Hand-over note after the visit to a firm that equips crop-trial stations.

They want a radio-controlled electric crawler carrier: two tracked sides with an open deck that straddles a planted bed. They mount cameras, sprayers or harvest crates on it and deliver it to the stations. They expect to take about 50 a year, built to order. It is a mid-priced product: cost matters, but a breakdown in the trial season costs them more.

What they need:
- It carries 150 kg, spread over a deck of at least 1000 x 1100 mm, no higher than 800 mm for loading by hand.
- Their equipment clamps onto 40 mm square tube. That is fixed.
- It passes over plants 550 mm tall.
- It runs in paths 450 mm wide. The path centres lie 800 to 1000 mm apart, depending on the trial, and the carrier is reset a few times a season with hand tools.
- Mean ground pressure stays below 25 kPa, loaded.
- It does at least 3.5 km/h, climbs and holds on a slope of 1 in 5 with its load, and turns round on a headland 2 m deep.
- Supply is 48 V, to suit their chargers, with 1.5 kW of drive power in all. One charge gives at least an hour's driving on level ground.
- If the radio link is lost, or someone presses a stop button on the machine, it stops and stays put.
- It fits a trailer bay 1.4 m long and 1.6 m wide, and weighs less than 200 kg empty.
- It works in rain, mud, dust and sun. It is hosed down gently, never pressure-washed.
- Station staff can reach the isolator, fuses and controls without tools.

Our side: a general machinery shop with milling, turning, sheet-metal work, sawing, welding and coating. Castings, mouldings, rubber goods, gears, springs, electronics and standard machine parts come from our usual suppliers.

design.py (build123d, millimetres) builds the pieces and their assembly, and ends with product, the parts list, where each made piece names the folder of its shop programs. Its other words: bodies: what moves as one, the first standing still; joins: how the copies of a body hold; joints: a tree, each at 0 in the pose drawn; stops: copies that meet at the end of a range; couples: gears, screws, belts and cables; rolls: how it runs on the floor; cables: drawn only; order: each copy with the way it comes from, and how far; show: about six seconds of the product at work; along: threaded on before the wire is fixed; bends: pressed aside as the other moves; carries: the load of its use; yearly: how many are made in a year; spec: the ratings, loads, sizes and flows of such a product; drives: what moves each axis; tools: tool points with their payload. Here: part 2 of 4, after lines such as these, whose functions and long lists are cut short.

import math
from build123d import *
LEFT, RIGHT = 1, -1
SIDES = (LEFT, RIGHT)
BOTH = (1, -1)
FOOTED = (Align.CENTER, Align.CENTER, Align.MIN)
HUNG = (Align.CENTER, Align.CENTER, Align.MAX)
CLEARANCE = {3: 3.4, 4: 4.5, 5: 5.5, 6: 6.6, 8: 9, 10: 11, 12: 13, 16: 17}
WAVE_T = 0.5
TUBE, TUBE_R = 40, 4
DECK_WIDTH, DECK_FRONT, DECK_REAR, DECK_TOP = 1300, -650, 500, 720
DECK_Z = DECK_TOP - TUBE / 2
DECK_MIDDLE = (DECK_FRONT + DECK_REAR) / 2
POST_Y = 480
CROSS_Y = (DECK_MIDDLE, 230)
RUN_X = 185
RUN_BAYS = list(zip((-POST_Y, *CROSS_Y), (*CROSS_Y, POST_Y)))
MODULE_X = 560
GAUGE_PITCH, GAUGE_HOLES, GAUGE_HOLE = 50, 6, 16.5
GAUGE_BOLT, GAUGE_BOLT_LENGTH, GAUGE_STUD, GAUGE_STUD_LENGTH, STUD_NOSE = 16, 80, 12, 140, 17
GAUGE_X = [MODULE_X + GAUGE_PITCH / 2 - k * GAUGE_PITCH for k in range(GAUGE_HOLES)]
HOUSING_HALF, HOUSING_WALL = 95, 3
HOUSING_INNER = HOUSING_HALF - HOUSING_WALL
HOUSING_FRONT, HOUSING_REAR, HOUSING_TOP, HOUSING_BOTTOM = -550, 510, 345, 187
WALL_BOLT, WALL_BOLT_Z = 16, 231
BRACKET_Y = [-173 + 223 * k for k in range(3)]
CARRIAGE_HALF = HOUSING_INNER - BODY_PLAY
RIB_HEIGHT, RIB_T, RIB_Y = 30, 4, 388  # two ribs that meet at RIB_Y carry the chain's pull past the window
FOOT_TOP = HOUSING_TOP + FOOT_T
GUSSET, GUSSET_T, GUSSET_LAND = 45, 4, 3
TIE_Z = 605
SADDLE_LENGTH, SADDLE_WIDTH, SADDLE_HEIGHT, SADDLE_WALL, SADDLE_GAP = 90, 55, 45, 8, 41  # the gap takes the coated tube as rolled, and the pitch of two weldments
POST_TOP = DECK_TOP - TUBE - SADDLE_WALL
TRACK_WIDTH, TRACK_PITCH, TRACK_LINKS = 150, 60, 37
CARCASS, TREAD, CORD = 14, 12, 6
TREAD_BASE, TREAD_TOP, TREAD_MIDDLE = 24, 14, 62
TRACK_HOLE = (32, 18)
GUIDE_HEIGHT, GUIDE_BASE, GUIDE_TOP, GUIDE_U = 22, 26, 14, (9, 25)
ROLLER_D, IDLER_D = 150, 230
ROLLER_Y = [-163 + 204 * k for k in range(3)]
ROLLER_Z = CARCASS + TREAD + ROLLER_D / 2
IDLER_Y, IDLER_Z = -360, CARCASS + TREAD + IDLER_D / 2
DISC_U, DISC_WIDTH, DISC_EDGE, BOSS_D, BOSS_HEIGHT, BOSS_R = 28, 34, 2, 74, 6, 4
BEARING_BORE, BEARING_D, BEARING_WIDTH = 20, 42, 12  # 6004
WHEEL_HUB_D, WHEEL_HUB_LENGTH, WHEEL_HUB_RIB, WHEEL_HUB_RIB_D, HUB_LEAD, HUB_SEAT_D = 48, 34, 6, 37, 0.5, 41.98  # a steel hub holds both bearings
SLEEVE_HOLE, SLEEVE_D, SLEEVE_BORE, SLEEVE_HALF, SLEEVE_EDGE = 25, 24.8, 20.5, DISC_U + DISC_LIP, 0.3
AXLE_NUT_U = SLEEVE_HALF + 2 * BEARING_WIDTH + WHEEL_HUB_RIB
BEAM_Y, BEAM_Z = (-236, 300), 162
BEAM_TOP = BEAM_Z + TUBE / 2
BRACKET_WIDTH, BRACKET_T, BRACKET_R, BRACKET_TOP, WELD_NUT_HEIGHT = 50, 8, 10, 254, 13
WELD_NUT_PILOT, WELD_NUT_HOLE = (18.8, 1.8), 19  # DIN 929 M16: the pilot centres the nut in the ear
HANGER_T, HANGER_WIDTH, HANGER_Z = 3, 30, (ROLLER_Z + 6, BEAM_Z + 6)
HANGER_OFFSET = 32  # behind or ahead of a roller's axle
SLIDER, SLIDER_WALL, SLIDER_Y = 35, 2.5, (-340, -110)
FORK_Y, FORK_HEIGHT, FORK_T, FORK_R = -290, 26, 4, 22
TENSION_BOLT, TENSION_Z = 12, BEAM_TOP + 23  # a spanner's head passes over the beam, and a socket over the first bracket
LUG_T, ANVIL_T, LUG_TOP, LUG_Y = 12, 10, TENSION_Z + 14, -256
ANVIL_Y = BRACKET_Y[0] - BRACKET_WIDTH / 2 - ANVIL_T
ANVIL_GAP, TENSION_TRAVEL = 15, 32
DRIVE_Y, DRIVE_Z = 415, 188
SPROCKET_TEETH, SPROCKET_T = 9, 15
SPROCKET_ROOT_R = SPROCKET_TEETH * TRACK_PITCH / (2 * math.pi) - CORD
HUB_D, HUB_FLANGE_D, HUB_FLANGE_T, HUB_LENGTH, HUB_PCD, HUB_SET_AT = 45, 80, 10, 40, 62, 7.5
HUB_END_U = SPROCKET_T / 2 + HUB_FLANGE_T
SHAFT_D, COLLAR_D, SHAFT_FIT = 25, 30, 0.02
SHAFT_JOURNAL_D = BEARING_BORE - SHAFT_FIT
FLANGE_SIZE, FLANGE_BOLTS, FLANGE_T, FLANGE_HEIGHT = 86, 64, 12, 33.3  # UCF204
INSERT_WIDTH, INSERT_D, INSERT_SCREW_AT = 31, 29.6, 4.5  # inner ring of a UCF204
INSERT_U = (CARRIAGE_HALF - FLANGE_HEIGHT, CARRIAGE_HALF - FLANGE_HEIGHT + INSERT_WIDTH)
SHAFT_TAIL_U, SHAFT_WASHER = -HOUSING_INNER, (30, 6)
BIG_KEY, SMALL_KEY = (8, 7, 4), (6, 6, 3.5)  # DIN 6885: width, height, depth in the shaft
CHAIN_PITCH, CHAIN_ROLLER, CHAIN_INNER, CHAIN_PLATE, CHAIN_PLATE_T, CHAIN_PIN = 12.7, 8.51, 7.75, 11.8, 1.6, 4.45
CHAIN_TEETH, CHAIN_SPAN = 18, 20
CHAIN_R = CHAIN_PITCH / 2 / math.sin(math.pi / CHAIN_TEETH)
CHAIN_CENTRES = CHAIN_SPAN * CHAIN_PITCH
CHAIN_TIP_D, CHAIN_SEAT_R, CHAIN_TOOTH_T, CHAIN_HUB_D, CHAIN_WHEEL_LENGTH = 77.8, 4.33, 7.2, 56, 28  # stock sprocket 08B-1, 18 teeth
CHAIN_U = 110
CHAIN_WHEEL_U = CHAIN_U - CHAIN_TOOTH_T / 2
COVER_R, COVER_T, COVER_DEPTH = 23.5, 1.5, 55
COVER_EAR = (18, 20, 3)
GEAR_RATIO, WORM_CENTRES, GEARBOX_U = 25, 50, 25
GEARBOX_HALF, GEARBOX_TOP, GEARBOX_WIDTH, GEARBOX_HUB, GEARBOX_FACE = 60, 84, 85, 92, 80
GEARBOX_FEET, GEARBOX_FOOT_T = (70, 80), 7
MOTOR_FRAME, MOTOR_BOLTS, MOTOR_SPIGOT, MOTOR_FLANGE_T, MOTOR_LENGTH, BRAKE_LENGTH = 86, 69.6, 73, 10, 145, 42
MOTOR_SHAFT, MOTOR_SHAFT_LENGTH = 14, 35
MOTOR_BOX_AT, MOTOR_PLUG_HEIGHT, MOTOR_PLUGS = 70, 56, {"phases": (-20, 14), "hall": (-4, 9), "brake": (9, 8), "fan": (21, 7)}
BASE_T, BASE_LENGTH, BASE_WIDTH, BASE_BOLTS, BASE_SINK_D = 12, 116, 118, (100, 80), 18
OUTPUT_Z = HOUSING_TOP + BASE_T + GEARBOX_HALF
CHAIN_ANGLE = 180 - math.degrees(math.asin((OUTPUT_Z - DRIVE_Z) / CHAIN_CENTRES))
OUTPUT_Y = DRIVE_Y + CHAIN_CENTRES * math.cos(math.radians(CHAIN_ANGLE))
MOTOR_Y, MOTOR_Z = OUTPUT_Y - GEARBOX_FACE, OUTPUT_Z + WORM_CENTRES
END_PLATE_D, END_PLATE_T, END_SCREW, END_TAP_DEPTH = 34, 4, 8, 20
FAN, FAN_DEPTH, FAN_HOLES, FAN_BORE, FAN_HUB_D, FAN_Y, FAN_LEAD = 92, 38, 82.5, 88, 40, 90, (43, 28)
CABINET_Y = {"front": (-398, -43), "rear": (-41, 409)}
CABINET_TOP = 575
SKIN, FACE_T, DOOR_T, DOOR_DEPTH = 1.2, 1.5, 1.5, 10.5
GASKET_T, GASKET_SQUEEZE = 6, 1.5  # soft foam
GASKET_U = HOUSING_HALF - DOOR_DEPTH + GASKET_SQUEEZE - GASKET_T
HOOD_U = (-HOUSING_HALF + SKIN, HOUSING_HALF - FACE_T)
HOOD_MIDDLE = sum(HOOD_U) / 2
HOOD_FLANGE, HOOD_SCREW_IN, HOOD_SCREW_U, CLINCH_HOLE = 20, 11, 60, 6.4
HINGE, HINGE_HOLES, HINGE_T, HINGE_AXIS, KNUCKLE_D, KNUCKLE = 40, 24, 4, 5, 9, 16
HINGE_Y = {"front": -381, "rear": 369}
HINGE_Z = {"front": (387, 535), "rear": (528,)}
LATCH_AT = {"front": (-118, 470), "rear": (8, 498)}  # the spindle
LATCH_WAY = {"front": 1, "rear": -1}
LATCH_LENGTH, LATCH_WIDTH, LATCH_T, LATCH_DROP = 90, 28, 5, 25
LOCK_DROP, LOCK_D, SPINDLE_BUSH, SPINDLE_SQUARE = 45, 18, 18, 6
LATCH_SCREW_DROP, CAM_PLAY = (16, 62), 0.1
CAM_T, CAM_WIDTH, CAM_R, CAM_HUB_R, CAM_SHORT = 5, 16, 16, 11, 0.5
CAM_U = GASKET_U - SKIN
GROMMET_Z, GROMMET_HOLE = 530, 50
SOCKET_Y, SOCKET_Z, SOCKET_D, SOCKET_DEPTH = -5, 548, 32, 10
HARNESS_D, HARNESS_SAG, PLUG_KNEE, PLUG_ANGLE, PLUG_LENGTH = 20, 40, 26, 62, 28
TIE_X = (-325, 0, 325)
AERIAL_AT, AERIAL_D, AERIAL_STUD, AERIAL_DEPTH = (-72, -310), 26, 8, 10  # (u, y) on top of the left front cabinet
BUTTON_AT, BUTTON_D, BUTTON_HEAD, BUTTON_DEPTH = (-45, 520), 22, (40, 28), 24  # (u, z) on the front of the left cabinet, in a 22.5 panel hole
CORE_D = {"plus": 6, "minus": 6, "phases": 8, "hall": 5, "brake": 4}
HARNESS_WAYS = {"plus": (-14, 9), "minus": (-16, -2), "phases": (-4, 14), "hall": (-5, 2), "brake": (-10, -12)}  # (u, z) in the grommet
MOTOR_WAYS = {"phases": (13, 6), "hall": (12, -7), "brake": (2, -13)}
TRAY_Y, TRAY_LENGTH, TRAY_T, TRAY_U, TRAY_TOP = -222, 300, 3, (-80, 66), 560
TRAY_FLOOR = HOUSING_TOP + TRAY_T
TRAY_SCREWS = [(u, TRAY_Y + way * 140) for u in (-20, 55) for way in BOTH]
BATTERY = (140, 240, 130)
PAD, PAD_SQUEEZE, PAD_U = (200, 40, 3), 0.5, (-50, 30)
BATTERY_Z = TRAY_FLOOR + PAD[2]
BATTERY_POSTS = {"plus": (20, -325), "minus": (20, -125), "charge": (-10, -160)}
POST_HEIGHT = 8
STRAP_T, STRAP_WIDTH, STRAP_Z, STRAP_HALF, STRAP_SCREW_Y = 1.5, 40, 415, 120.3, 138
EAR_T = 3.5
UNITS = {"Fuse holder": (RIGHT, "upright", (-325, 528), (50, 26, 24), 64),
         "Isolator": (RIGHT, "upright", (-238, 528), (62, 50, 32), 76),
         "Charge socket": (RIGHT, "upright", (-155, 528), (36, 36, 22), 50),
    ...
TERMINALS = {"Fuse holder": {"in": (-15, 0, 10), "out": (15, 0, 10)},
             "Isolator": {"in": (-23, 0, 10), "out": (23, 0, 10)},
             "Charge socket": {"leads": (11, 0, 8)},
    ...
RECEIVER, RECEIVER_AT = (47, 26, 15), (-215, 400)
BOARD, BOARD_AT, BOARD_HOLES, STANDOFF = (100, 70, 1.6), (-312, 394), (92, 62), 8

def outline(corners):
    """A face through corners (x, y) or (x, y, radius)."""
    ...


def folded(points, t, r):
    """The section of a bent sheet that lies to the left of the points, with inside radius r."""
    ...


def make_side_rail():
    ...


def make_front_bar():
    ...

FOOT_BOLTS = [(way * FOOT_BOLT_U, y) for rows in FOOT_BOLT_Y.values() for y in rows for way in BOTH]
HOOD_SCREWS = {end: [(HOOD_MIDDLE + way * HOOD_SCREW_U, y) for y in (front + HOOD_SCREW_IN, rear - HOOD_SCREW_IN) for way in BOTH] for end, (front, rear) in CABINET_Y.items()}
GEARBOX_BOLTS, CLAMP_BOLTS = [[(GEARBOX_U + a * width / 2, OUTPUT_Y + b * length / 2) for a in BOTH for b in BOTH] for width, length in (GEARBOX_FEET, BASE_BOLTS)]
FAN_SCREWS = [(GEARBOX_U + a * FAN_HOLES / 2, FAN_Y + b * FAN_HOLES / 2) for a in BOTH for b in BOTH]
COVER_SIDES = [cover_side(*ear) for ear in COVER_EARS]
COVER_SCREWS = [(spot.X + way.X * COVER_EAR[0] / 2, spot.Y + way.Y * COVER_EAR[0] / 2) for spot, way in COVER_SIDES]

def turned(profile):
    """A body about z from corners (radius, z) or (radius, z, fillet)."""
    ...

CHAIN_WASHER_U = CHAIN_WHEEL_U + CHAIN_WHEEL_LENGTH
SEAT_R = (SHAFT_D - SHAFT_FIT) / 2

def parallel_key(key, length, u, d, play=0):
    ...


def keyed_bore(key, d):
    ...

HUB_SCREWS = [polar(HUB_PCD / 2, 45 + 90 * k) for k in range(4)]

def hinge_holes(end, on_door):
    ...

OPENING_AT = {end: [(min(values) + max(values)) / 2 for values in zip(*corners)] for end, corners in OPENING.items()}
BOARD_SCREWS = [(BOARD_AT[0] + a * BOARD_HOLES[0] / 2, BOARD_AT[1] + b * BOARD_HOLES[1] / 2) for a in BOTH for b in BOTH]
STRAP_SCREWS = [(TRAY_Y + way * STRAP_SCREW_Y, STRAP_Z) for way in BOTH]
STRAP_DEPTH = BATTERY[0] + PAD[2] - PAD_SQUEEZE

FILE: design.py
STRAP_SECTION = [(-TRAY_LENGTH / 2, 0), (-STRAP_HALF, 0), (-STRAP_HALF, STRAP_DEPTH), (STRAP_HALF, STRAP_DEPTH), (STRAP_HALF, 0), (TRAY_LENGTH / 2, 0)]


def make_battery_strap():
    with BuildPart() as strap:
        extrude(Plane.XZ * folded(STRAP_SECTION, STRAP_T, STRAP_T), STRAP_WIDTH / 2, both=True)
        with GridLocations(2 * STRAP_SCREW_Y, 0, 2, 1):
            Hole(CLEARANCE[5] / 2, STRAP_T)
    return strap.part


def make_battery_pad():
    with BuildPart() as pad:
        with BuildSketch():
            RectangleRounded(*PAD[:2], 3)
        extrude(amount=PAD[2])
    return pad.part


def make_control_board():
    with BuildPart() as board:
        with BuildSketch():
            Rectangle(*BOARD[:2])
            with GridLocations(*BOARD_HOLES, 2, 2):
                Circle(3.2 / 2, mode=Mode.SUBTRACT)
        extrude(amount=BOARD[2])
    return board.part


# ---------------------------------------------------------------- bought: track and chain

TRACK_WHEELS = [(IDLER_Y, IDLER_Z, IDLER_D / 2), (ROLLER_Y[-1], ROLLER_Z, ROLLER_D / 2), (DRIVE_Y, DRIVE_Z, SPROCKET_ROOT_R)]
TRACK_PAIRS = list(zip(TRACK_WHEELS, TRACK_WHEELS[1:] + TRACK_WHEELS[:1]))
# the way that the track's outside faces as it leaves each wheel
TRACK_LEAVES = [math.degrees(math.atan2(b[1] - a[1], b[0] - a[0]) - math.acos((a[2] - b[2]) / math.dist(a[:2], b[:2]))) for a, b in TRACK_PAIRS]
TRACK_WRAPS = [(TRACK_LEAVES[k] - TRACK_LEAVES[k - 1]) % 360 for k in range(3)]
TRACK_ARCS = [math.radians(wrap) * (wheel[2] + CORD) for wrap, wheel in zip(TRACK_WRAPS, TRACK_WHEELS)]
TRACK_RUNS = [math.sqrt(math.dist(a[:2], b[:2]) ** 2 - (a[2] - b[2]) ** 2) for a, b in TRACK_PAIRS]
TRACK_LOOP = sum(TRACK_ARCS + TRACK_RUNS)


def on_wheel(k, angle, out=0):
    return Vector(*TRACK_WHEELS[k][:2]) + Vector(*polar(TRACK_WHEELS[k][2] + out, angle))


def track_outline(out):
    with BuildSketch() as loop:
        with BuildLine():
            for k, (leaves, wrap) in enumerate(zip(TRACK_LEAVES, TRACK_WRAPS)):
                ThreePointArc(*[on_wheel(k, leaves - part * wrap, out) for part in (1, 0.5, 0)])
                Line(on_wheel(k, leaves, out), on_wheel((k + 1) % 3, leaves, out))
        make_face()
    return loop.sketch


def track_station(links):
    """The place on the track's inside so many links past a hole that a sprocket tooth fills; x points outward."""
    tooth = (CHAIN_ANGLE - TRACK_LEAVES[1]) % (360 / SPROCKET_TEETH)
    s = (sum(TRACK_ARCS[:2] + TRACK_RUNS[:2]) + TRACK_ARCS[2] * tooth / TRACK_WRAPS[2] + links * TRACK_LOOP / TRACK_LINKS) % TRACK_LOOP
    for k, (leaves, arc, run) in enumerate(zip(TRACK_LEAVES, TRACK_ARCS, TRACK_RUNS)):
        if s <= arc + run:
            angle = leaves - TRACK_WRAPS[k] * max(1 - s / arc, 0)
            return Location(on_wheel(k, angle) + Vector(*polar(max(s - arc, 0), leaves + 90)), angle)
        s -= arc + run


def make_track():
    def block(root, tip, base, top, u0, u1):
        with BuildPart() as lump:
            extrude(Plane.XY.offset(u0) * outline([(root, -base / 2), (tip, -top / 2), (tip, top / 2), (root, base / 2)]), u1 - u0)
        return lump.part
    tread = (CARCASS - 2, CARCASS + TREAD, TREAD_BASE, TREAD_TOP)
    guide = (2, -GUIDE_HEIGHT, GUIDE_BASE, GUIDE_TOP)
    shoulders = [block(*tread, TREAD_MIDDLE / 2 - 5, TRACK_WIDTH / 2), block(*tread, -TRACK_WIDTH / 2, 5 - TREAD_MIDDLE / 2)]
    bars = [block(*tread, -TREAD_MIDDLE / 2, TREAD_MIDDLE / 2), block(*guide, *GUIDE_U), block(*guide, -GUIDE_U[1], -GUIDE_U[0])]
    hole = block(-3, CARCASS + 1, TRACK_HOLE[0], TRACK_HOLE[0], -TRACK_HOLE[1] / 2, TRACK_HOLE[1] / 2)
    with BuildPart() as track:
        with BuildSketch():
            add(track_outline(CARCASS))
            add(track_outline(0), mode=Mode.SUBTRACT)
        extrude(amount=TRACK_WIDTH / 2, both=True)
        add([track_station(k) * hole for k in range(TRACK_LINKS)], mode=Mode.SUBTRACT)
        add([track_station(k + half) * lump for half, lumps in ((0, shoulders), (0.5, bars)) for lump in lumps for k in range(TRACK_LINKS)])
    return track.part


def make_chain():
    """From the lower sprocket at the origin to the upper one on +x."""
    half = [(CHAIN_CENTRES - k * CHAIN_PITCH, CHAIN_R) for k in range(CHAIN_SPAN)] + [polar(CHAIN_R, 90 + k * 360 / CHAIN_TEETH) for k in range(CHAIN_TEETH // 2)]
    pins = half + [(CHAIN_CENTRES - x, -y) for x, y in half]
    links = [Location(a, math.degrees(math.atan2(b[1] - a[1], b[0] - a[0]))) for a, b in zip(pins, pins[1:] + pins[:1])]
    x, y = polar(CHAIN_PLATE / 2, 60)
    with BuildSketch() as plate:
        with BuildLine():
            ThreePointArc((x, y), (-CHAIN_PLATE / 2, 0), (x, -y))
            SagittaArc((x, -y), (CHAIN_PITCH - x, -y), 0.9)
            ThreePointArc((CHAIN_PITCH - x, -y), (CHAIN_PITCH + CHAIN_PLATE / 2, 0), (CHAIN_PITCH - x, y))
            SagittaArc((CHAIN_PITCH - x, y), (x, y), 0.9)
        make_face()
    cheek = Solid.extrude(plate.face(), (0, 0, CHAIN_PLATE_T))
    layers = [CHAIN_INNER / 2 + k * (CHAIN_PLATE_T + 0.1) for k in range(2)]
    r, pin, half = CHAIN_ROLLER / 2, CHAIN_PIN / 2, CHAIN_INNER / 2 - 0.15
    end = layers[1] + CHAIN_PLATE_T + 1
    roller = turned([(0, -end), (pin, -end), (pin, -half), (r, -half), (r, half), (pin, half), (pin, end), (0, end)])
    with BuildPart() as chain:
        add([Pos(x, y) * roller for x, y in pins]
            + [link * Pos(0, 0, z) * cheek for k, link in enumerate(links) for z in (layers[k % 2], -layers[k % 2] - CHAIN_PLATE_T)], clean=False)
    return chain.part


def chain_gap():
    """One tooth gap about +x: the tip, the end of the roller's seat and the seat's bottom, on its +y side."""
    step, flank = 360 / CHAIN_TEETH, CHAIN_PITCH - CHAIN_SEAT_R
    seat, neighbour = Vector(CHAIN_R, 0), Vector(*polar(CHAIN_R, step))
    tip = step - math.degrees(math.acos((CHAIN_R ** 2 + CHAIN_TIP_D ** 2 / 4 - flank ** 2) / (CHAIN_R * CHAIN_TIP_D)))
    edge = seat + (neighbour - seat).normalized() * CHAIN_SEAT_R
    return polar(CHAIN_TIP_D / 2, tip), (edge.X, edge.Y), (CHAIN_R - CHAIN_SEAT_R, 0)


CHAIN_BLANK = [(BEARING_BORE / 2 + 0.5, 0), (CHAIN_TIP_D / 2 - 4, 0), (CHAIN_TIP_D / 2, 1), (CHAIN_TIP_D / 2, CHAIN_TOOTH_T - 1), (CHAIN_TIP_D / 2 - 4, CHAIN_TOOTH_T),
               (CHAIN_HUB_D / 2, CHAIN_TOOTH_T), (CHAIN_HUB_D / 2, CHAIN_WHEEL_LENGTH - 1), (CHAIN_HUB_D / 2 - 1, CHAIN_WHEEL_LENGTH),
               (BEARING_BORE / 2 + 0.5, CHAIN_WHEEL_LENGTH), (BEARING_BORE / 2, CHAIN_WHEEL_LENGTH - 0.5), (BEARING_BORE / 2, 0.5)]


def make_chain_sprocket():
    (tx, ty), (ex, ey), bottom = chain_gap()
    with BuildSketch() as gap:
        with BuildLine():
            ThreePointArc((ex, -ey), bottom, (ex, ey))
            RadiusArc((ex, ey), (tx, ty), CHAIN_SEAT_R - CHAIN_PITCH)
            Polyline((tx, ty), (tx + 3, ty), (tx + 3, -ty), (tx, -ty))
            RadiusArc((tx, -ty), (ex, -ey), CHAIN_SEAT_R - CHAIN_PITCH)
        make_face()
    with BuildPart() as sprocket:
        add(turned(CHAIN_BLANK))
        with BuildSketch():
            with PolarLocations(0, CHAIN_TEETH, start_angle=180 / CHAIN_TEETH):
                add(gap.sketch)
        extrude(amount=CHAIN_WHEEL_LENGTH, dir=(0, 0, 1), mode=Mode.SUBTRACT)
        extrude(keyed_bore(SMALL_KEY, BEARING_BORE), CHAIN_WHEEL_LENGTH, mode=Mode.SUBTRACT)
    return sprocket.part


# ---------------------------------------------------------------- bought: bearings, gearmotor and fan

def ring(d, bore, height):
    with BuildPart() as part:
        Cylinder(d / 2, height, align=FOOTED)
        Hole(bore / 2)
    return part.part


def make_bearing_inner():
    return ring(27, BEARING_BORE, BEARING_WIDTH)


def make_bearing_outer():
    r, w = BEARING_D / 2, BEARING_WIDTH
    return turned([(13.55, 0.5), (17.5, 0.5), (17.5, 0), (r, 0), (r, w), (17.5, w), (17.5, w - 0.5), (13.55, w - 0.5)])


def make_flange_housing():
    """UCF204, on its seating face."""
    with BuildPart() as housing:
        with BuildSketch():
            RectangleRounded(FLANGE_SIZE, FLANGE_SIZE, 11)
        extrude(amount=FLANGE_T)
        Cylinder(30, 25.5, align=FOOTED)
        Cylinder(23.5, 4, align=FOOTED, mode=Mode.SUBTRACT)
        Hole(INSERT_D / 2 + 0.05)
        with GridLocations(FLANGE_BOLTS, FLANGE_BOLTS, 2, 2):
            Hole(12 / 2)
    return housing.part


INSERT_SCREWS = [(*polar(1, angle), 0) for angle in (0, 120)]


def make_flange_insert():
    with BuildPart() as insert:
        add(ring(INSERT_D, BEARING_BORE, INSERT_WIDTH))
        with Locations(*[Plane(origin=(0, 0, INSERT_SCREW_AT), z_dir=way) for way in INSERT_SCREWS]):  # its two set screws
            Cylinder(6 / 2, INSERT_D, align=FOOTED, mode=Mode.SUBTRACT)
    return insert.part


WORM_D, WHEEL_D, WHEEL_WIDTH, HOLLOW_D = 28, 71.6, 22, 40
WORM_LENGTH, WORM_NECK, WORM_NECK_D = 130, 15, 25


def make_gearbox_case():
    """NMRV050 about its output axis; the motor's flange faces -y."""
    with BuildPart() as case:
        with Locations((0, 0, -GEARBOX_HALF), (0, 0, GEARBOX_TOP - GEARBOX_FOOT_T)):
            Box(GEARBOX_WIDTH, 2 * GEARBOX_HALF - 16, GEARBOX_FOOT_T, align=FOOTED)
        with Locations((0, 0, -GEARBOX_HALF)):
            Box(34, 2 * GEARBOX_HALF, GEARBOX_HALF + GEARBOX_TOP, align=FOOTED)
        Cylinder(44, GEARBOX_WIDTH, rotation=(0, 90, 0))
        with BuildSketch(Plane.XZ.offset(GEARBOX_FACE)):
            with Locations((0, WORM_CENTRES)):
                Circle(27)
        extrude(amount=-GEARBOX_FACE - GEARBOX_HALF)
        with BuildSketch(Plane.XZ.offset(GEARBOX_FACE)):
            with Locations((0, WORM_CENTRES)):
                RectangleRounded(MOTOR_FRAME, MOTOR_FRAME, 8)
                with GridLocations(MOTOR_BOLTS, MOTOR_BOLTS, 2, 2):
                    Circle(6 / 2, mode=Mode.SUBTRACT)
        extrude(amount=-12)
        Cylinder(WHEEL_D / 2 + 2, WHEEL_WIDTH + 2, rotation=(0, 90, 0), mode=Mode.SUBTRACT)
        Cylinder(HOLLOW_D / 2 + 0.05, GEARBOX_HUB, rotation=(0, 90, 0), mode=Mode.SUBTRACT)
        with Locations(Plane(origin=(0, -GEARBOX_FACE, WORM_CENTRES), z_dir=(0, -1, 0))):
            CounterBoreHole(WORM_NECK_D / 2 + 0.05, MOTOR_SPIGOT / 2 + 0.02, 3, WORM_LENGTH)
            with Locations((0, 0, 0.1 - WORM_NECK)):
                Cylinder(WORM_D / 2 + 0.05, WORM_LENGTH - WORM_NECK + 0.2, align=HUNG, mode=Mode.SUBTRACT)
        with Locations((0, 0, -GEARBOX_HALF)), GridLocations(*GEARBOX_FEET, 2, 2):
            Hole(8.5 / 2, GEARBOX_FOOT_T)
    return case.part


MOTOR_KEY = (5, 5, 3)


def make_gearbox_worm():
    """Its teeth lie in the case; z = 0 is the motor's face."""
    with BuildPart() as worm:
        add(turned([(0, 5), (WORM_NECK_D / 2, 5), (WORM_NECK_D / 2, WORM_NECK), (WORM_D / 2, WORM_NECK), (WORM_D / 2, WORM_LENGTH), (0, WORM_LENGTH)]))
        extrude(keyed_bore(MOTOR_KEY, MOTOR_SHAFT), MOTOR_SHAFT_LENGTH + 2, mode=Mode.SUBTRACT)
    return worm.part


def make_gearbox_wheel():
    with BuildPart() as wheel:
        Cylinder(WHEEL_D / 2, WHEEL_WIDTH)
        Cylinder(HOLLOW_D / 2, GEARBOX_HUB)
        extrude(keyed_bore(BIG_KEY, SHAFT_D), GEARBOX_HUB, both=True, mode=Mode.SUBTRACT)
    return wheel.part


ROTOR_D, ROTOR_Z, BRAKE_DISC_D, BRAKE_DISC_Z = 44, (-125, -25), 56, (-166, -160)


def rotor_profile(gap):
    r, core, brake = MOTOR_SHAFT / 2 + gap / 4, ROTOR_D / 2 + gap, BRAKE_DISC_D / 2 + gap
    return [(0, BRAKE_DISC_Z[0] - gap), (brake, BRAKE_DISC_Z[0] - gap), (brake, BRAKE_DISC_Z[1] + gap), (r, BRAKE_DISC_Z[1] + gap), (r, ROTOR_Z[0] - gap),
            (core, ROTOR_Z[0] - gap), (core, ROTOR_Z[1] + gap), (r, ROTOR_Z[1] + gap), (r, MOTOR_SHAFT_LENGTH), (0, MOTOR_SHAFT_LENGTH)]


def make_motor():
    """Stator, Hall board and brake, behind the flange face at z = 0; +x is up."""
    with BuildPart() as motor:
        with BuildSketch():
            RectangleRounded(MOTOR_FRAME, MOTOR_FRAME, 8)
            with GridLocations(MOTOR_BOLTS, MOTOR_BOLTS, 2, 2):
                Circle(CLEARANCE[6] / 2, mode=Mode.SUBTRACT)
        extrude(amount=-MOTOR_FLANGE_T)
        Cylinder(MOTOR_SPIGOT / 2, 2, align=FOOTED)
        Cylinder(MOTOR_FRAME / 2 - 2, MOTOR_LENGTH, align=HUNG)
        Cylinder(MOTOR_FRAME / 2 - 5, MOTOR_LENGTH + BRAKE_LENGTH, align=HUNG)
        chamfer(motor.edges().group_by(Axis.Z)[0], 3)
        with Locations((MOTOR_PLUG_HEIGHT - 6, 0, -MOTOR_BOX_AT)):
            Box(36, 58, 40, align=FOOTED)
        for across, d in MOTOR_PLUGS.values():
            with Locations((MOTOR_PLUG_HEIGHT, across, -MOTOR_BOX_AT)):
                Cylinder(d / 2, 10, align=HUNG)
        add(turned(rotor_profile(0.2)), mode=Mode.SUBTRACT)
    return motor.part


def make_motor_rotor():
    with BuildPart() as rotor:
        add(turned(rotor_profile(0)))
        add(parallel_key(MOTOR_KEY, 25, 20, MOTOR_SHAFT))
    return rotor.part


def make_fan():
    """It blows toward -z; frame and impeller are drawn as one"""
    with BuildPart() as fan:
        with BuildSketch():
            RectangleRounded(FAN, FAN, 5)
            Circle(FAN_BORE / 2, mode=Mode.SUBTRACT)
            with GridLocations(FAN_HOLES, FAN_HOLES, 2, 2):
                Circle(CLEARANCE[4] / 2, mode=Mode.SUBTRACT)
        extrude(amount=FAN_DEPTH)
        with PolarLocations(0, 2, start_angle=45, angular_range=180):
            Box(FAN_BORE + 2, 4, 4, align=FOOTED)
        Cylinder(FAN_HUB_D / 2, FAN_DEPTH - 2, align=FOOTED)
        with Locations((0, 0, FAN_DEPTH / 2 + 1)), PolarLocations((FAN_BORE + FAN_HUB_D) / 4 - 2.5, 7):
            Box((FAN_BORE - FAN_HUB_D) / 2, 1.5, 26, rotation=(35, 0, 0))
    return fan.part


# ---------------------------------------------------------------- bought: door furniture

def hinge_leaf(way):
    """Flat on z = 0 toward way * x, with the pin along y."""
    with BuildPart() as leaf:
        with BuildSketch():
            RectangleRounded(HINGE, HINGE, 3)
            split(bisect_by=Plane.YZ.offset(way * (KNUCKLE_D / 2 + 0.3)), keep=Keep.TOP if way > 0 else Keep.BOTTOM)
        extrude(amount=HINGE_T)
        spans = [(0, KNUCKLE - 0.4)] if way > 0 else [(end * (HINGE + KNUCKLE) / 4, (HINGE - KNUCKLE) / 2) for end in BOTH]
        for middle, length in spans:
            with Locations((0, middle, HINGE_AXIS)):
                Cylinder(KNUCKLE_D / 2, length, rotation=(90, 0, 0))
            with Locations((way * KNUCKLE_D / 2, middle, 1)):
                Box(KNUCKLE_D - 2, length, HINGE_T - 1, align=FOOTED)
        with Locations((0, 0, HINGE_AXIS)):
            Cylinder(2.05 if way > 0 else 2, HINGE, rotation=(90, 0, 0), mode=Mode.SUBTRACT if way > 0 else Mode.ADD)
        with Locations((way * HINGE_HOLES / 2, 0)), GridLocations(0, HINGE_HOLES, 1, 2):
            Hole(CLEARANCE[4] / 2)
    return leaf.part


def make_hinge_frame_leaf():
    return hinge_leaf(-1)


def make_hinge_door_leaf():
    return hinge_leaf(1)


LATCH_BEHIND = HOUSING_HALF - CAM_U


def make_latch_body():
    """On the door's face at z = 0, about its spindle; +y is up."""
    with BuildPart() as body:
        with BuildSketch():
            with Locations((0, -LATCH_DROP)):
                SlotOverall(LATCH_LENGTH, LATCH_WIDTH, rotation=90)
        extrude(amount=LATCH_T)
        fillet(body.edges().group_by(Axis.Z)[-1], 2.5)
        Cylinder(SPINDLE_BUSH / 2, LATCH_BEHIND - CAM_PLAY, align=HUNG)
        with Locations((0, -LOCK_DROP)):
            Cylinder(LOCK_D / 2, 16, align=HUNG)
        Hole(5.05)
        with Locations(*[(0, -drop) for drop in LATCH_SCREW_DROP]):
            Cylinder(4 / 2, LATCH_T - 0.5, align=FOOTED, mode=Mode.SUBTRACT)
    return body.part


LATCH_CAP_T = LATCH_BEHIND - DOOR_T - CAM_PLAY


def make_latch_cap():
    """Behind the door, toward -z; the latch's screws pass through it"""
    with BuildPart() as cap:
        with BuildSketch():
            with Locations((0, -LATCH_DROP)):
                SlotOverall(LATCH_LENGTH, LATCH_WIDTH, rotation=90)
            for drop, d in ((0, SPINDLE_BUSH + 0.2), (LOCK_DROP, LOCK_D + 0.2), *[(drop, CLEARANCE[4]) for drop in LATCH_SCREW_DROP]):
                with Locations((0, -drop)):
                    Circle(d / 2, mode=Mode.SUBTRACT)
        extrude(amount=-LATCH_CAP_T)
    return cap.part


def make_latch_handle():
    with BuildPart() as handle:
        with BuildSketch(Plane.XY.offset(LATCH_T + 0.1)):
            with Locations((0, -LOCK_DROP / 2 - 1)):
                SlotCenterToCenter(LOCK_DROP + 2, 18, rotation=90)
        extrude(amount=3.5)
        fillet(handle.edges().group_by(Axis.Z)[-1], 1.5)
        with Locations((0, -LOCK_DROP, LATCH_T + 3.6)):
            Hole(6, 1.5)
            Box(1.5, 7, 6, mode=Mode.SUBTRACT)
        with Locations((0, 0, LATCH_T + 1)):
            Cylinder(5, LATCH_T + 1 + LATCH_BEHIND, align=HUNG)
        with Locations((0, 0, -LATCH_BEHIND)):
            Box(SPINDLE_SQUARE, SPINDLE_SQUARE, CAM_T - 0.2, align=HUNG)
        with Locations((0, 0, -LATCH_BEHIND - CAM_T)):
            Cylinder(4 / 2, 10, align=FOOTED, mode=Mode.SUBTRACT)
    return handle.part


# ---------------------------------------------------------------- bought: electrics

TERMINAL_HEIGHT = 8


def make_unit(name):
    """A cased unit on z = 0, with two ears along x and its terminals on top."""
    _, _, _, (length, width, height), pitch = UNITS[name]
    with BuildPart() as unit:
        with BuildSketch():
            RectangleRounded(length, width, 3)
        extrude(amount=height)
        with BuildSketch():
            RectangleRounded(pitch + 12, min(width, 30), 3)
        extrude(amount=EAR_T)
        with GridLocations(pitch, 0, 2, 1):
            Hole(CLEARANCE[4] / 2)
        for x, y, d in TERMINALS[name].values():
            with Locations((x, y, height)):
                Cylinder(d / 2, TERMINAL_HEIGHT, align=FOOTED)
        with Locations((0, 0, height)):
            if name == "Isolator":
                Cylinder(13, 8, align=FOOTED)
                Box(8, 36, 24, align=FOOTED)
            if name == "Charge socket":
                with Locations((-6, 0)):
                    Box(14, 28, 24, mode=Mode.SUBTRACT)
            if name == "Motor driver":
                with GridLocations(0, 10, 1, 7):
                    Box(70, 5, 16, mode=Mode.SUBTRACT)
    return unit.part


def make_battery():
    with BuildPart() as pack:
        Box(*BATTERY, align=FOOTED)
        fillet(pack.edges().filter_by(Axis.Z), 5)
        with Locations(*[(0, 0, STRAP_Z - BATTERY_Z + way * (STRAP_WIDTH / 2 + 3.3)) for way in BOTH]):  # ribs that take the strap between them
            Box(BATTERY[0] - 30, BATTERY[1] + 6, 6)
        with Locations(*[(RIGHT * (u - TRAY_U[0] - BATTERY[0] / 2), y - TRAY_Y, BATTERY[2]) for u, y in BATTERY_POSTS.values()]):
            Cylinder(7, POST_HEIGHT, align=FOOTED)
    return pack.part


def make_receiver():
    with BuildPart() as receiver:
        Box(*RECEIVER, align=FOOTED)
        fillet(receiver.edges().filter_by(Axis.Z), 2)
    return receiver.part


def make_aerial():
    return turned([(0, -AERIAL_DEPTH), (AERIAL_STUD / 2, -AERIAL_DEPTH), (AERIAL_STUD / 2, 0), (AERIAL_D / 2, 0), (AERIAL_D / 2, 7, 3), (0, 7)])


def make_stop_button():
    """On the panel at z = 0; its contact lies in the threaded barrel."""
    r, (head, height) = BUTTON_D / 2, BUTTON_HEAD
    return turned([(0, -BUTTON_DEPTH), (r - 1, -BUTTON_DEPTH), (r, 1 - BUTTON_DEPTH), (r, 0), (r + 4, 0), (r + 4, 8, 1), (r, 8), (r, height - 12),
                   (head / 2, height - 12), (head / 2, height, 6), (0, height)])

GROMMET_WAYS = {LEFT: [*HARNESS_WAYS.items(), *MOTOR_WAYS.items()], RIGHT: [(core, HARNESS_WAYS[core]) for core in ("plus", "minus")]}


def grommet(side):
    """A rubber entry plate through both end walls; it seals and grips each lead that pierces it."""
    half, r = (CABINET_Y["rear"][0] - CABINET_Y["front"][1]) / 2 + SKIN, GROMMET_HOLE / 2
    with BuildPart() as plate:
        add(turned([(0, -half - 2), (r + 3, -half - 2), (r + 3, -half), (r, -half), (r, half), (r + 3, half), (r + 3, half + 2), (0, half + 2)]))
        for core, (u, z) in GROMMET_WAYS[side]:
            with Locations((side * u, z)):
                Hole(CORE_D[core] / 2)
    return plate.part


def make_left_grommet():
    return grommet(LEFT)


def make_right_grommet():
    return grommet(RIGHT)


SOCKET_NOSE, SOCKET_FLANGE_T = 12, 3
SOCKET_BEAD = [(14, SOCKET_FLANGE_T), (14, 7), (14.5, 7), (14.5, 8), (14, SOCKET_NOSE), (0, SOCKET_NOSE)]


def make_harness_socket():
    """On the cabinet's back at z = 0; the plug latches behind its bead."""
    return turned([(0, -SOCKET_DEPTH), (SOCKET_D / 2, -SOCKET_DEPTH), (SOCKET_D / 2, 0), (20, 0), (20, SOCKET_FLANGE_T), *SOCKET_BEAD])


PANEL_NUT_HEIGHT = 4


def panel_nut(d):
    with BuildPart() as nut:
        with BuildSketch():
            RegularPolygon(d / 2 + 2, 6, major_radius=False)
            Circle(d / 2, mode=Mode.SUBTRACT)
        extrude(amount=PANEL_NUT_HEIGHT)
    return nut.part


def make_harness_plug():
    """An angled plug; its cable leaves toward +x."""
    r = HARNESS_D / 2 + 1.5
    with BuildPart() as plug:
        add(turned([(16, SOCKET_FLANGE_T), (16, SOCKET_NOSE + 2), (r + 1.5, SOCKET_NOSE + 2), (r + 1.5, PLUG_KNEE + r + 1, r), (0, PLUG_KNEE + r + 1), *SOCKET_BEAD[::-1]]))
        z, x = polar(1, PLUG_ANGLE)
        with BuildSketch(Plane(origin=(0, 0, PLUG_KNEE), z_dir=(x, 0, z))):
            Circle(r)
        extrude(amount=PLUG_LENGTH)
    return plug.part


HARNESS_Z = DECK_TOP - TUBE - HARNESS_D / 2 - 0.5


def make_cable_tie():
    """Round the cross tube and the harness under it."""
    drop = HARNESS_Z - DECK_Z
    def loop(grow):
        half, r = TUBE / 2 + grow, HARNESS_D / 2 + 0.5 + grow
        return outline([(-half, half, TUBE_R + grow), (-half, -half - 2, TUBE_R), (-r * 0.8, drop - r, r * 0.8), (r * 0.8, drop - r, r * 0.8), (half, -half - 2, TUBE_R), (half, half, TUBE_R + grow)])
    with BuildPart() as tie:
        with BuildSketch():
            add(loop(1))
            add(loop(0), mode=Mode.SUBTRACT)
        extrude(amount=2, both=True)
    return tie.part


# ---------------------------------------------------------------- bought: fasteners

ACROSS_FLATS = {4: 7, 8: 13, 10: 16, 12: 18, 16: 24, 20: 30}
HEX_HEAD = {8: 5.3, 12: 7.5, 16: 10}
NUT_HEIGHT = {4: 3.2, 8: 6.8, 10: 8.4, 12: 10.8, 16: 14.8, 20: 18}
CAP_HEAD = {3: 5.5, 4: 7, 5: 8.5, 6: 10, 8: 13}
HEX_KEY = {3: 2.5, 4: 3, 5: 4, 6: 5, 8: 6}
WASHER = {8: (16, 8.4, 1.6)}


def hexagon(d, height):
    r = ACROSS_FLATS[d] / 2
    with BuildPart() as head:
        with BuildSketch():
            RegularPolygon(r, 6, major_radius=False)
        extrude(amount=height)
        add(turned([(0, 0), (r, 0), (1.2 * r, 0.15 * r), (1.2 * r, height - 0.15 * r), (r, height), (0, height)]), mode=Mode.INTERSECT)
    return head.part


def shank(d, length):
    c = min(0.12 * d, 0.6)
    return turned([(0, 0), (0, -length), (d / 2 - c, -length), (d / 2, c - length), (d / 2, 0)])


def socketed(body, top, key, depth):
    with BuildPart() as screw:
        add(body)
        with BuildSketch(Plane.XY.offset(top)):
            RegularPolygon(key / 2, 6, major_radius=False)
        extrude(amount=-depth, mode=Mode.SUBTRACT)
    return screw.part


def hex_bolt(d, length):
    with BuildPart() as bolt:
        add([hexagon(d, HEX_HEAD[d]), shank(d, length)])
    return bolt.part


def cap_screw(d, length):
    r = CAP_HEAD[d] / 2
    return socketed([turned([(0, 0), (r, 0), (r, 0.9 * d), (r - 0.1 * d, d), (0, d)]), shank(d, length)], d, HEX_KEY[d], 0.55 * d)


def button_screw(d, length):
    return socketed([turned([(0, 0), (0.875 * d, 0), (0.875 * d, 0.26 * d, 0.25 * d), (0.35 * d, 0.55 * d), (0, 0.55 * d)]), shank(d, length)], 0.55 * d, 0.6 * d, 0.33 * d)


def pan_screw(d, length):
    with BuildPart() as screw:
        add([turned([(0, 0), (d, 0), (d, 0.775 * d, 0.45 * d), (0, 0.775 * d)]), shank(d, length)])
        with Locations((0, 0, 0.775 * d)), PolarLocations(0, 2, angular_range=180):
            Box(d, 0.2 * d, 0.9 * d, mode=Mode.SUBTRACT)
    return screw.part


def sunk_screw(d, length):
    r = 1.12 * d
    return socketed([turned([(0, 0), (r, 0), (0, -r)]), shank(d, length)], 0, 0.625 * d, 0.4 * d)


def clinch_stud(d, length):
    return turned([(0, 0), (d / 2, 0), (d / 2, length - 0.12 * d), (0.38 * d, length), (0, length)])


def wave_washer(d):
    return ring(*WASHER[d][:2], WAVE_T)


def set_screw(d, length):
    return socketed(shank(d, length), 0, d / 2, 0.4 * d)


def nut(d, height=None, nylon=False):
    height, r = height or NUT_HEIGHT[d], ACROSS_FLATS[d] / 2
    with BuildPart() as part:
        add(hexagon(d, height))
        if nylon:
            top = height + max(0.3 * d, 1.8)
            add(turned([(0, height), (0.94 * r, height), (0.8 * r, top), (0, top)]))
        Hole(d / 2)
    return part.part


def make_weld_nut():
    pilot_d, pilot_height = WELD_NUT_PILOT
    with BuildPart() as part:
        add(nut(WALL_BOLT, WELD_NUT_HEIGHT))
        with Locations((0, 0, -pilot_height)):
            add(ring(pilot_d, CLEARANCE[WALL_BOLT], pilot_height))
    return part.part


def make_clinch_nut():
    return turned([(2.5, -0.9), (CLINCH_HOLE / 2, -0.9), (CLINCH_HOLE / 2, 0), (4.35, 0), (4.35, 2), (2.5, 2)])


# ---------------------------------------------------------------- places: the left module's copies come first

OUT, IN, BACK, AHEAD, UP, DOWN = (1, 0, 0), (-1, 0, 0), (0, 1, 0), (0, -1, 0), (0, 0, 1), (0, 0, -1)
KEY_WAY = (0, *polar(1, CHAIN_ANGLE))
ENDS = ("front", "rear")
NAME = {LEFT: "left", RIGHT: "right"}


def point(side, u, y, z):
    return [side * (MODULE_X + u), y, z]


def toward(side, way):
    return [side * way[0], way[1], way[2]]


def across(sign):
    return OUT if sign > 0 else IN


def place(side, u, y, z, z_way=UP, x_way=None):
    """The piece's z and x lie along these ways of the module."""
    return Plane(origin=point(side, u, y, z), z_dir=toward(side, z_way), x_dir=toward(side, x_way or (OUT if z_way[0] == 0 else BACK))).location


def upright(side, u, t, y, z):
    """A plate seen from the left, from u to u + t."""
    return Plane(origin=point(side, u + t * (side < 0), y, z), x_dir=BACK, z_dir=OUT).location


def level(side, u, y, z):
    return Pos(*point(side, u, y, z))


def each(rows):
    """Rows (u, y, z, z_way, x_way) in both modules."""
    return [place(side, *row) for side in SIDES for row in rows]


def in_cabinets(end, u, t):
    return [upright(side, u, t, CABINET_Y[end][0], HOUSING_TOP) for side in SIDES]


def on_saddles(u, out, facing):
    """On the gauge holes' line, so far from the middle of each saddle toward the deck's end; z points that way, or back."""
    return each([(u, way * (POST_Y + out), DECK_Z, (0, facing * way, 0)) for way in (-1, 1)])


def unit_place(name):
    side, seat, (a, b), _, _ = UNITS[name]
    return place(side, TRAY_U[0], a, b, OUT) if seat == "upright" else place(side, a, b, TRAY_FLOOR, UP, BACK)


def latch_place(side, end, u=HOUSING_HALF):
    return place(side, u, *LATCH_AT[end], OUT, (0, side, 0))


def cam_place(side, end):
    way = LATCH_WAY[end]
    return Plane(origin=point(side, CAM_U - CAM_T * (side * way > 0), *LATCH_AT[end]), x_dir=(0, way, 0), z_dir=(way, 0, 0)).location


AXLES = [(IDLER_Y, IDLER_Z)] + [(y, ROLLER_Z) for y in ROLLER_Y]
DISCS = [(way, y, z) for y, z in AXLES for way in BOTH]
HINGES = [(end, z) for end in ENDS for z in HINGE_Z[end]]
GUSSETS = [(-POST_Y, way) for way in (OUT, IN, AHEAD, BACK)] + [(POST_Y, way) for way in (OUT, IN, AHEAD)]
FLANGE_SCREWS = [(way, DRIVE_Y + a * FLANGE_BOLTS / 2, DRIVE_Z + b * FLANGE_BOLTS / 2) for way in BOTH for a in BOTH for b in BOTH]
UNDER_TOP = HOUSING_TOP - HOUSING_WALL
SPROCKET_WASHER_U = -SPROCKET_T / 2
BOARD_U = TRAY_U[0] - TRAY_T + STANDOFF
HANGER_Y = [y + way * HANGER_OFFSET for y, way in zip(ROLLER_Y, (1, 1, -1))]
CHAIN_AXES = [(DRIVE_Y, DRIVE_Z), (OUTPUT_Y, OUTPUT_Z)]
drive_axis = each([(0, DRIVE_Y, DRIVE_Z, OUT, KEY_WAY)])
output_axis = each([(0, OUTPUT_Y, OUTPUT_Z, OUT, KEY_WAY)])
motor_axis = each([(GEARBOX_U, MOTOR_Y, MOTOR_Z, BACK, UP)])
hinge_places = each([(HOUSING_HALF, HINGE_Y[end], z, OUT, (0, LATCH_WAY[end], 0)) for end, z in HINGES])
bearing_places = each([(way * (SLEEVE_HALF + k * (BEARING_WIDTH + WHEEL_HUB_RIB)), y, z, across(way)) for way, y, z in DISCS for k in range(2)])
socket_places = each([(-HOUSING_HALF, SOCKET_Y, SOCKET_Z, IN, tuple(Vector(0, CROSS_Y[0] - SOCKET_Y, HARNESS_Z - SOCKET_Z).normalized()))])
insert_places = each([(way * INSERT_U[0], DRIVE_Y, DRIVE_Z, across(way)) for way in BOTH])
unit_ears = [unit_place(name) * Pos(way * unit[4] / 2, 0) for name, unit in UNITS.items() for way in BOTH]
board_place = place(LEFT, BOARD_U, *BOARD_AT, OUT)
button_place = place(LEFT, BUTTON_AT[0], CABINET_Y["front"][0], BUTTON_AT[1], AHEAD)

at = {
    "Side rail": [Location((side * (DECK_WIDTH - TUBE) / 2, DECK_MIDDLE, DECK_Z), -side * 90) for side in SIDES],
    "Front bar": [Location((0, DECK_FRONT + TUBE / 2, DECK_Z), 180)],
    "Rear gauge tube": [Pos(0, POST_Y, DECK_Z)],
    "Front gauge tube": [Pos(0, -POST_Y, DECK_Z)],
    "Cross tube": [Pos(0, y, DECK_Z) for y in CROSS_Y],
    **{name: [Location((side * RUN_X, sum(bay) / 2, DECK_Z), 90) for side in SIDES] for name, bay in zip(("Front run", "Middle run", "Rear run"), RUN_BAYS)},
    "Cable tie": [Plane(origin=(x, CROSS_Y[0], DECK_Z), x_dir=BACK, z_dir=OUT).location for x in TIE_X],
    "Crush sleeve": [Location((side * x, way * POST_Y, DECK_Z), 90) for way in (-1, 1) for side in SIDES for x in GAUGE_X],
    "Gauge bolt": on_saddles(GAUGE_PITCH / 2, SADDLE_WIDTH / 2, 1),
    "Gauge nut": on_saddles(GAUGE_PITCH / 2, -SADDLE_WIDTH / 2, -1),
    "Gauge stud": on_saddles(-GAUGE_PITCH / 2, SADDLE_WIDTH / 2 + STUD_NOSE, 1),
    "Outer stud nut": on_saddles(-GAUGE_PITCH / 2, SADDLE_WIDTH / 2, 1),
    "Inner stud nut": on_saddles(-GAUGE_PITCH / 2, -SADDLE_WIDTH / 2, -1),

    "Post": each([(0, way * POST_Y, (FOOT_TOP + POST_TOP) / 2, OUT, UP) for way in (-1, 1)]),
    "Tie rail": each([(0, 0, TIE_Z, UP, BACK)]),
    "Saddle": each([(0, way * POST_Y, POST_TOP) for way in (-1, 1)]),
    "Front foot": [level(side, 0, -POST_Y, HOUSING_TOP) for side in SIDES],
    "Rear foot": [level(side, 0, POST_Y, HOUSING_TOP) for side in SIDES],
    "Gusset": [Plane(origin=point(side, 0, y, FOOT_TOP), x_dir=toward(side, way), z_dir=Vector(toward(side, way)).cross(Vector(UP))).location * Pos(TUBE / 2, 0, -GUSSET_T / 2) for side in SIDES for y, way in GUSSETS],
    "Foot bolt": each([(u, y, UNDER_TOP, DOWN) for u, y in FOOT_BOLTS]),
    "Foot washer": each([(u, y, FOOT_TOP) for u, y in FOOT_BOLTS]),
    "Foot nut": each([(u, y, FOOT_TOP + WASHER[8][2]) for u, y in FOOT_BOLTS]),

    "Housing wall": [upright(side, u, HOUSING_WALL, 0, HOUSING_TOP) for side in SIDES for u in (HOUSING_INNER, -HOUSING_HALF)],
    "Left housing top": [level(LEFT, 0, 0, HOUSING_TOP)],
    "Right housing top": [level(RIGHT, 0, 0, HOUSING_TOP)],
    "Seat rib": [spot for side in SIDES for spot in (upright(side, GEARBOX_U + BASE_WIDTH / 2 + 1, RIB_T, RIB_Y - HOUSING_INNER, HOUSING_TOP + RIB_HEIGHT / 2),
                                                     place(side, 0, RIB_Y - RIB_T / 2, UNDER_TOP - RIB_HEIGHT / 2, BACK))],
    "Wall bolt": each([(way * HOUSING_HALF, y, WALL_BOLT_Z, across(way), UP) for way in BOTH for y in BRACKET_Y]),

    "Beam": each([(0, sum(BEAM_Y) / 2, BEAM_Z, UP, BACK)]),
    "Beam bracket": each([(0, y, BEAM_TOP) for y in BRACKET_Y]),
    "Weld nut": each([(way * (CARRIAGE_HALF - BRACKET_T), y, WALL_BOLT_Z, across(-way)) for way in BOTH for y in BRACKET_Y]),
    "Roller beam": each([(0, ROLLER_Y[1], ROLLER_Z, UP, BACK)]),
    "Hanger": [upright(side, u, HANGER_T, y, sum(HANGER_Z) / 2) for side in SIDES for y in HANGER_Y for u in (TUBE / 2, -TUBE / 2 - HANGER_T)],
    "Tension anvil": [Plane(origin=point(side, 0, y, TENSION_Z), x_dir=OUT, z_dir=AHEAD).location for side in SIDES for y in (ANVIL_Y + ANVIL_T, ANVIL_Y - ANVIL_GAP)],
    "Slider": each([(0, sum(SLIDER_Y) / 2, BEAM_Z, UP, BACK)]),
    "Fork cheek": [upright(side, u, FORK_T, IDLER_Y, IDLER_Z) for side in SIDES for u in (SLIDER / 2, -SLIDER / 2 - FORK_T)],
    "Tension lug": [Plane(origin=point(side, 0, LUG_Y + LUG_T, TENSION_Z), x_dir=OUT, z_dir=AHEAD).location for side in SIDES],
    "Tension bolt": each([(0, LUG_Y, TENSION_Z, AHEAD)]),
    "Tension nut": each([(0, ANVIL_Y, TENSION_Z, AHEAD)]),
    "Stop nut": each([(0, ANVIL_Y + ANVIL_T + TENSION_TRAVEL, TENSION_Z, BACK)]),
    "Axle sleeve": each([(-SLEEVE_HALF, y, z, OUT) for y, z in AXLES]),
    "Wheel axle": each([(0, y, z, OUT) for y, z in AXLES]),
    "Idler disc": each([(way * DISC_U, y, z, across(way)) for way, y, z in DISCS[:2]]),
    "Roller disc": each([(way * DISC_U, y, z, across(way)) for way, y, z in DISCS[2:]]),
    "Wheel hub": each([(way * SLEEVE_HALF, y, z, across(way)) for way, y, z in DISCS]),
    "Wheel bearing inner": bearing_places,
    "Wheel bearing outer": bearing_places,
    "Wheel spacer": each([(way * (SLEEVE_HALF + BEARING_WIDTH), y, z, across(way)) for way, y, z in DISCS]),
    "Axle nut": each([(way * AXLE_NUT_U, y, z, across(way)) for way, y, z in DISCS]),
    "Track": [upright(side, 0, 0, 0, 0) for side in SIDES],

    "Drive shaft": drive_axis,
    "Hub key": drive_axis,
    "Sprocket hub": [axis * Pos(0, 0, HUB_END_U - HUB_LENGTH) for axis in drive_axis],
    "Hub set screw": [axis * Plane(origin=(-SEAT_R - 10, 0, HUB_END_U - HUB_LENGTH + HUB_SET_AT), z_dir=IN).location for axis in drive_axis],
    "Track sprocket": [axis * Pos(0, 0, -SPROCKET_T / 2) for axis in drive_axis],
    "Sprocket washer": [axis * Location((x, y, SPROCKET_WASHER_U), (180, 0, 0)) for axis in drive_axis for x, y in HUB_SCREWS],
    "Sprocket screw": [axis * Location((x, y, SPROCKET_WASHER_U - WASHER[8][2]), (180, 0, 0)) for axis in drive_axis for x, y in HUB_SCREWS],
    "Sprocket nut": [axis * Pos(x, y, HUB_END_U) for axis in drive_axis for x, y in HUB_SCREWS],
    "Flange bearing": each([(way * CARRIAGE_HALF, DRIVE_Y, DRIVE_Z, across(-way)) for way in BOTH]),
    "Flange bearing insert": insert_places,
    "Insert set screw": [spot * Plane(origin=(0, 0, INSERT_SCREW_AT), z_dir=way).offset(SHAFT_JOURNAL_D / 2 + 5).location for spot in insert_places for way in INSERT_SCREWS],
    "Bearing screw": each([(way * HOUSING_HALF, y, z, across(way)) for way, y, z in FLANGE_SCREWS]),
    "Bearing nut": each([(way * (CARRIAGE_HALF - FLANGE_T), y, z, across(-way)) for way, y, z in FLANGE_SCREWS]),
    "Bearing spacer": each([(INSERT_U[1], y, z, OUT) for y, z in CHAIN_AXES]),
    "Chain key": each([(0, y, z, OUT, KEY_WAY) for y, z in CHAIN_AXES]),
    "Chain sprocket": each([(CHAIN_WHEEL_U, y, z, OUT, KEY_WAY) for y, z in CHAIN_AXES]),
    "Shaft washer": each([(CHAIN_WASHER_U, y, z, OUT) for y, z in CHAIN_AXES]),
    "Shaft lock washer": each([(CHAIN_WASHER_U + SHAFT_WASHER[1], y, z, OUT) for y, z in CHAIN_AXES]),
    "Shaft screw": each([(CHAIN_WASHER_U + SHAFT_WASHER[1] + WAVE_T, y, z, OUT) for y, z in CHAIN_AXES]),
    "Chain": each([(CHAIN_U, DRIVE_Y, DRIVE_Z, OUT, KEY_WAY)]),
    "Cover rim": [upright(side, HOUSING_HALF, COVER_DEPTH, DRIVE_Y, DRIVE_Z) for side in SIDES],
    "Cover face": [upright(side, HOUSING_HALF + COVER_DEPTH, COVER_T, DRIVE_Y, DRIVE_Z) for side in SIDES],
    "Cover ear": each([(HOUSING_HALF, spot.X, spot.Y, OUT, (0, way.X, way.Y)) for spot, way in COVER_SIDES]),
    "Cover nut": each([(u, *spot, IN) for u, spot in zip((HOUSING_INNER, HOUSING_INNER, HOOD_U[1]), COVER_SCREWS)]),
    "Cover screw": each([(HOUSING_HALF + COVER_EAR[2], *spot, OUT) for spot in COVER_SCREWS]),

    "Motor base": [level(side, GEARBOX_U, OUTPUT_Y, HOUSING_TOP) for side in SIDES],
    "Gearbox": [level(side, GEARBOX_U, OUTPUT_Y, OUTPUT_Z) for side in SIDES],
    "Gearbox worm": motor_axis,
    "Gearbox wheel": [axis * Pos(0, 0, GEARBOX_U) for axis in output_axis],
    "Motor": motor_axis,
    "Motor rotor": motor_axis,
    "Motor screw": each([(GEARBOX_U + a * MOTOR_BOLTS / 2, MOTOR_Y - MOTOR_FLANGE_T, MOTOR_Z + b * MOTOR_BOLTS / 2, AHEAD) for a in BOTH for b in BOTH]),
    "Output shaft": output_axis,
    "Gearbox key": output_axis,
    "End plate": each([(GEARBOX_U - GEARBOX_HUB / 2, OUTPUT_Y, OUTPUT_Z, IN)]),
    "End lock washer": each([(GEARBOX_U - GEARBOX_HUB / 2 - END_PLATE_T, OUTPUT_Y, OUTPUT_Z, IN)]),
    "End screw": each([(GEARBOX_U - GEARBOX_HUB / 2 - END_PLATE_T - WAVE_T, OUTPUT_Y, OUTPUT_Z, IN)]),
    "Clamp washer": each([(u, y, UNDER_TOP, DOWN) for u, y in CLAMP_BOLTS]),
    "Clamp lock washer": each([(u, y, UNDER_TOP - WASHER[8][2], DOWN) for u, y in CLAMP_BOLTS]),
    "Clamp bolt": each([(u, y, UNDER_TOP - WASHER[8][2] - WAVE_T, DOWN) for u, y in CLAMP_BOLTS]),
    "Gearbox screw": each([(u, y, HOUSING_TOP + BASE_SINK_D / 2 - 1.12 * 8, DOWN) for u, y in GEARBOX_BOLTS]),
    "Gearbox nut": each([(u, y, HOUSING_TOP + BASE_T + GEARBOX_FOOT_T) for u, y in GEARBOX_BOLTS]),
    "Fan": [level(side, GEARBOX_U, FAN_Y, HOUSING_TOP) for side in SIDES],
    "Fan screw": each([(u, y, HOUSING_TOP + FAN_DEPTH) for u, y in FAN_SCREWS]),
    "Fan nut": each([(u, y, UNDER_TOP, DOWN) for u, y in FAN_SCREWS]),

    **{f"{NAME[side].title()} front hood": [level(side, HOOD_MIDDLE, CABINET_Y["front"][0], HOUSING_TOP)] for side in SIDES},
    "Motor hood": [level(side, HOOD_MIDDLE, CABINET_Y["rear"][0], HOUSING_TOP) for side in SIDES],
    **{f"{end.title()} {name}": in_cabinets(end, u, t) for end in ENDS for name, u, t in (
        ("cabinet back", -HOUSING_HALF, SKIN), ("cabinet face", HOOD_U[1], FACE_T), ("gasket", GASKET_U, GASKET_T))},
    "Front jamb": each([(CAM_U, *OPENING_AT["front"], OUT)]),
    **{f"{NAME[side].title()} rear jamb": [upright(side, CAM_U, 0, *OPENING_AT["rear"])] for side in SIDES},
    **{f"{NAME[side].title()} {end} door": [upright(side, HOUSING_HALF, 0, *OPENING_AT[end])] for side in SIDES for end in ENDS},
    "Hood nut": each([(u, y, HOUSING_TOP + SKIN) for end in ENDS for u, y in HOOD_SCREWS[end]]),
    "Hood screw": each([(u, y, UNDER_TOP, DOWN) for end in ENDS for u, y in HOOD_SCREWS[end]]),
    "Hinge frame leaf": hinge_places,
    "Hinge door leaf": hinge_places,
    "Hinge frame screw": each([(HOUSING_HALF + HINGE_T, y, z, OUT) for end in ENDS for y, z in hinge_holes(end, on_door=False)]),
    "Hinge door screw": each([(HOUSING_HALF + HINGE_T, y, z, OUT) for end in ENDS for y, z in hinge_holes(end, on_door=True)]),
    "Hinge frame nut": each([(HOOD_U[1], y, z, IN, UP) for end in ENDS for y, z in hinge_holes(end, on_door=False)]),
    "Hinge door nut": each([(HOUSING_HALF - DOOR_T, y, z, IN) for end in ENDS for y, z in hinge_holes(end, on_door=True)]),
    "Latch body": [latch_place(side, end) for side in SIDES for end in ENDS],
    "Latch handle": [latch_place(side, end) for side in SIDES for end in ENDS],
    "Latch cap": [latch_place(side, end, HOUSING_HALF - DOOR_T) for side in SIDES for end in ENDS],
    "Latch screw": each([(CAM_U + CAM_PLAY, LATCH_AT[end][0], LATCH_AT[end][1] - drop, IN) for end in ENDS for drop in LATCH_SCREW_DROP]),
    "Long cam": [cam_place(side, "front") for side in SIDES],
    "Short cam": [cam_place(side, "rear") for side in SIDES],
    "Cam screw": each([(CAM_U - CAM_T, *LATCH_AT[end], IN) for end in ENDS]),
    **{name: [Plane(origin=point(side, HOOD_MIDDLE, (CABINET_Y["front"][1] + CABINET_Y["rear"][0]) / 2, GROMMET_Z), x_dir=OUT, z_dir=AHEAD).location]
       for name, side in (("Left grommet", LEFT), ("Right grommet", RIGHT))},
    "Harness socket": socket_places,
    "Harness plug": socket_places,
    "Socket nut": each([(HOOD_U[0], SOCKET_Y, SOCKET_Z, OUT)]),
    "Aerial": [level(LEFT, *AERIAL_AT, CABINET_TOP)],
    "Aerial nut": [place(LEFT, *AERIAL_AT, CABINET_TOP - SKIN, DOWN)],
    "Stop button": [button_place],
    "Button nut": [button_place * Pos(0, 0, -SKIN - PANEL_NUT_HEIGHT)],

    "Controller tray": [level(LEFT, 0, TRAY_Y, HOUSING_TOP)],
    "Battery tray": [level(RIGHT, 0, TRAY_Y, HOUSING_TOP)],
    "Tray nut": each([(u, y, UNDER_TOP, DOWN) for u, y in TRAY_SCREWS]),
    "Tray screw": each([(u, y, TRAY_FLOOR) for u, y in TRAY_SCREWS]),
    "Battery": [level(RIGHT, TRAY_U[0] + BATTERY[0] / 2, TRAY_Y, BATTERY_Z)],
    "Battery pad": [place(RIGHT, u, TRAY_Y, TRAY_FLOOR, UP, BACK) for u in PAD_U] + [place(RIGHT, TRAY_U[0] + STRAP_DEPTH, TRAY_Y, STRAP_Z, IN)],
    "Battery strap": [place(RIGHT, TRAY_U[0], TRAY_Y, STRAP_Z, OUT)],
    "Strap nut": [place(RIGHT, TRAY_U[0] - TRAY_T, y, z, IN) for y, z in STRAP_SCREWS],
    "Strap screw": [place(RIGHT, TRAY_U[0] + STRAP_T, y, z, OUT) for y, z in STRAP_SCREWS],
    **{name: [unit_place(name)] for name in UNITS},
    "Unit stud": [ear * Pos(0, 0, -TRAY_T) for ear in unit_ears],
    "Unit nut": [ear * Pos(0, 0, EAR_T) for ear in unit_ears],
    "Receiver": [place(LEFT, TRAY_U[0], *RECEIVER_AT, OUT)],
    "Standoff": [place(LEFT, TRAY_U[0] - TRAY_T, y, z, OUT) for y, z in BOARD_SCREWS],
    "Control board": [board_place],
    "Board screw": [place(LEFT, BOARD_U + BOARD[2], y, z, OUT) for y, z in BOARD_SCREWS],
}


def copies(name, shape):
    return [spot * shape for spot in at[name]]


if __name__ == "__main__":
    assembly = Compound(children=[
        *copies("Side rail", make_side_rail()),  # Side rail
        *copies("Front bar", make_front_bar()),  # Front bar
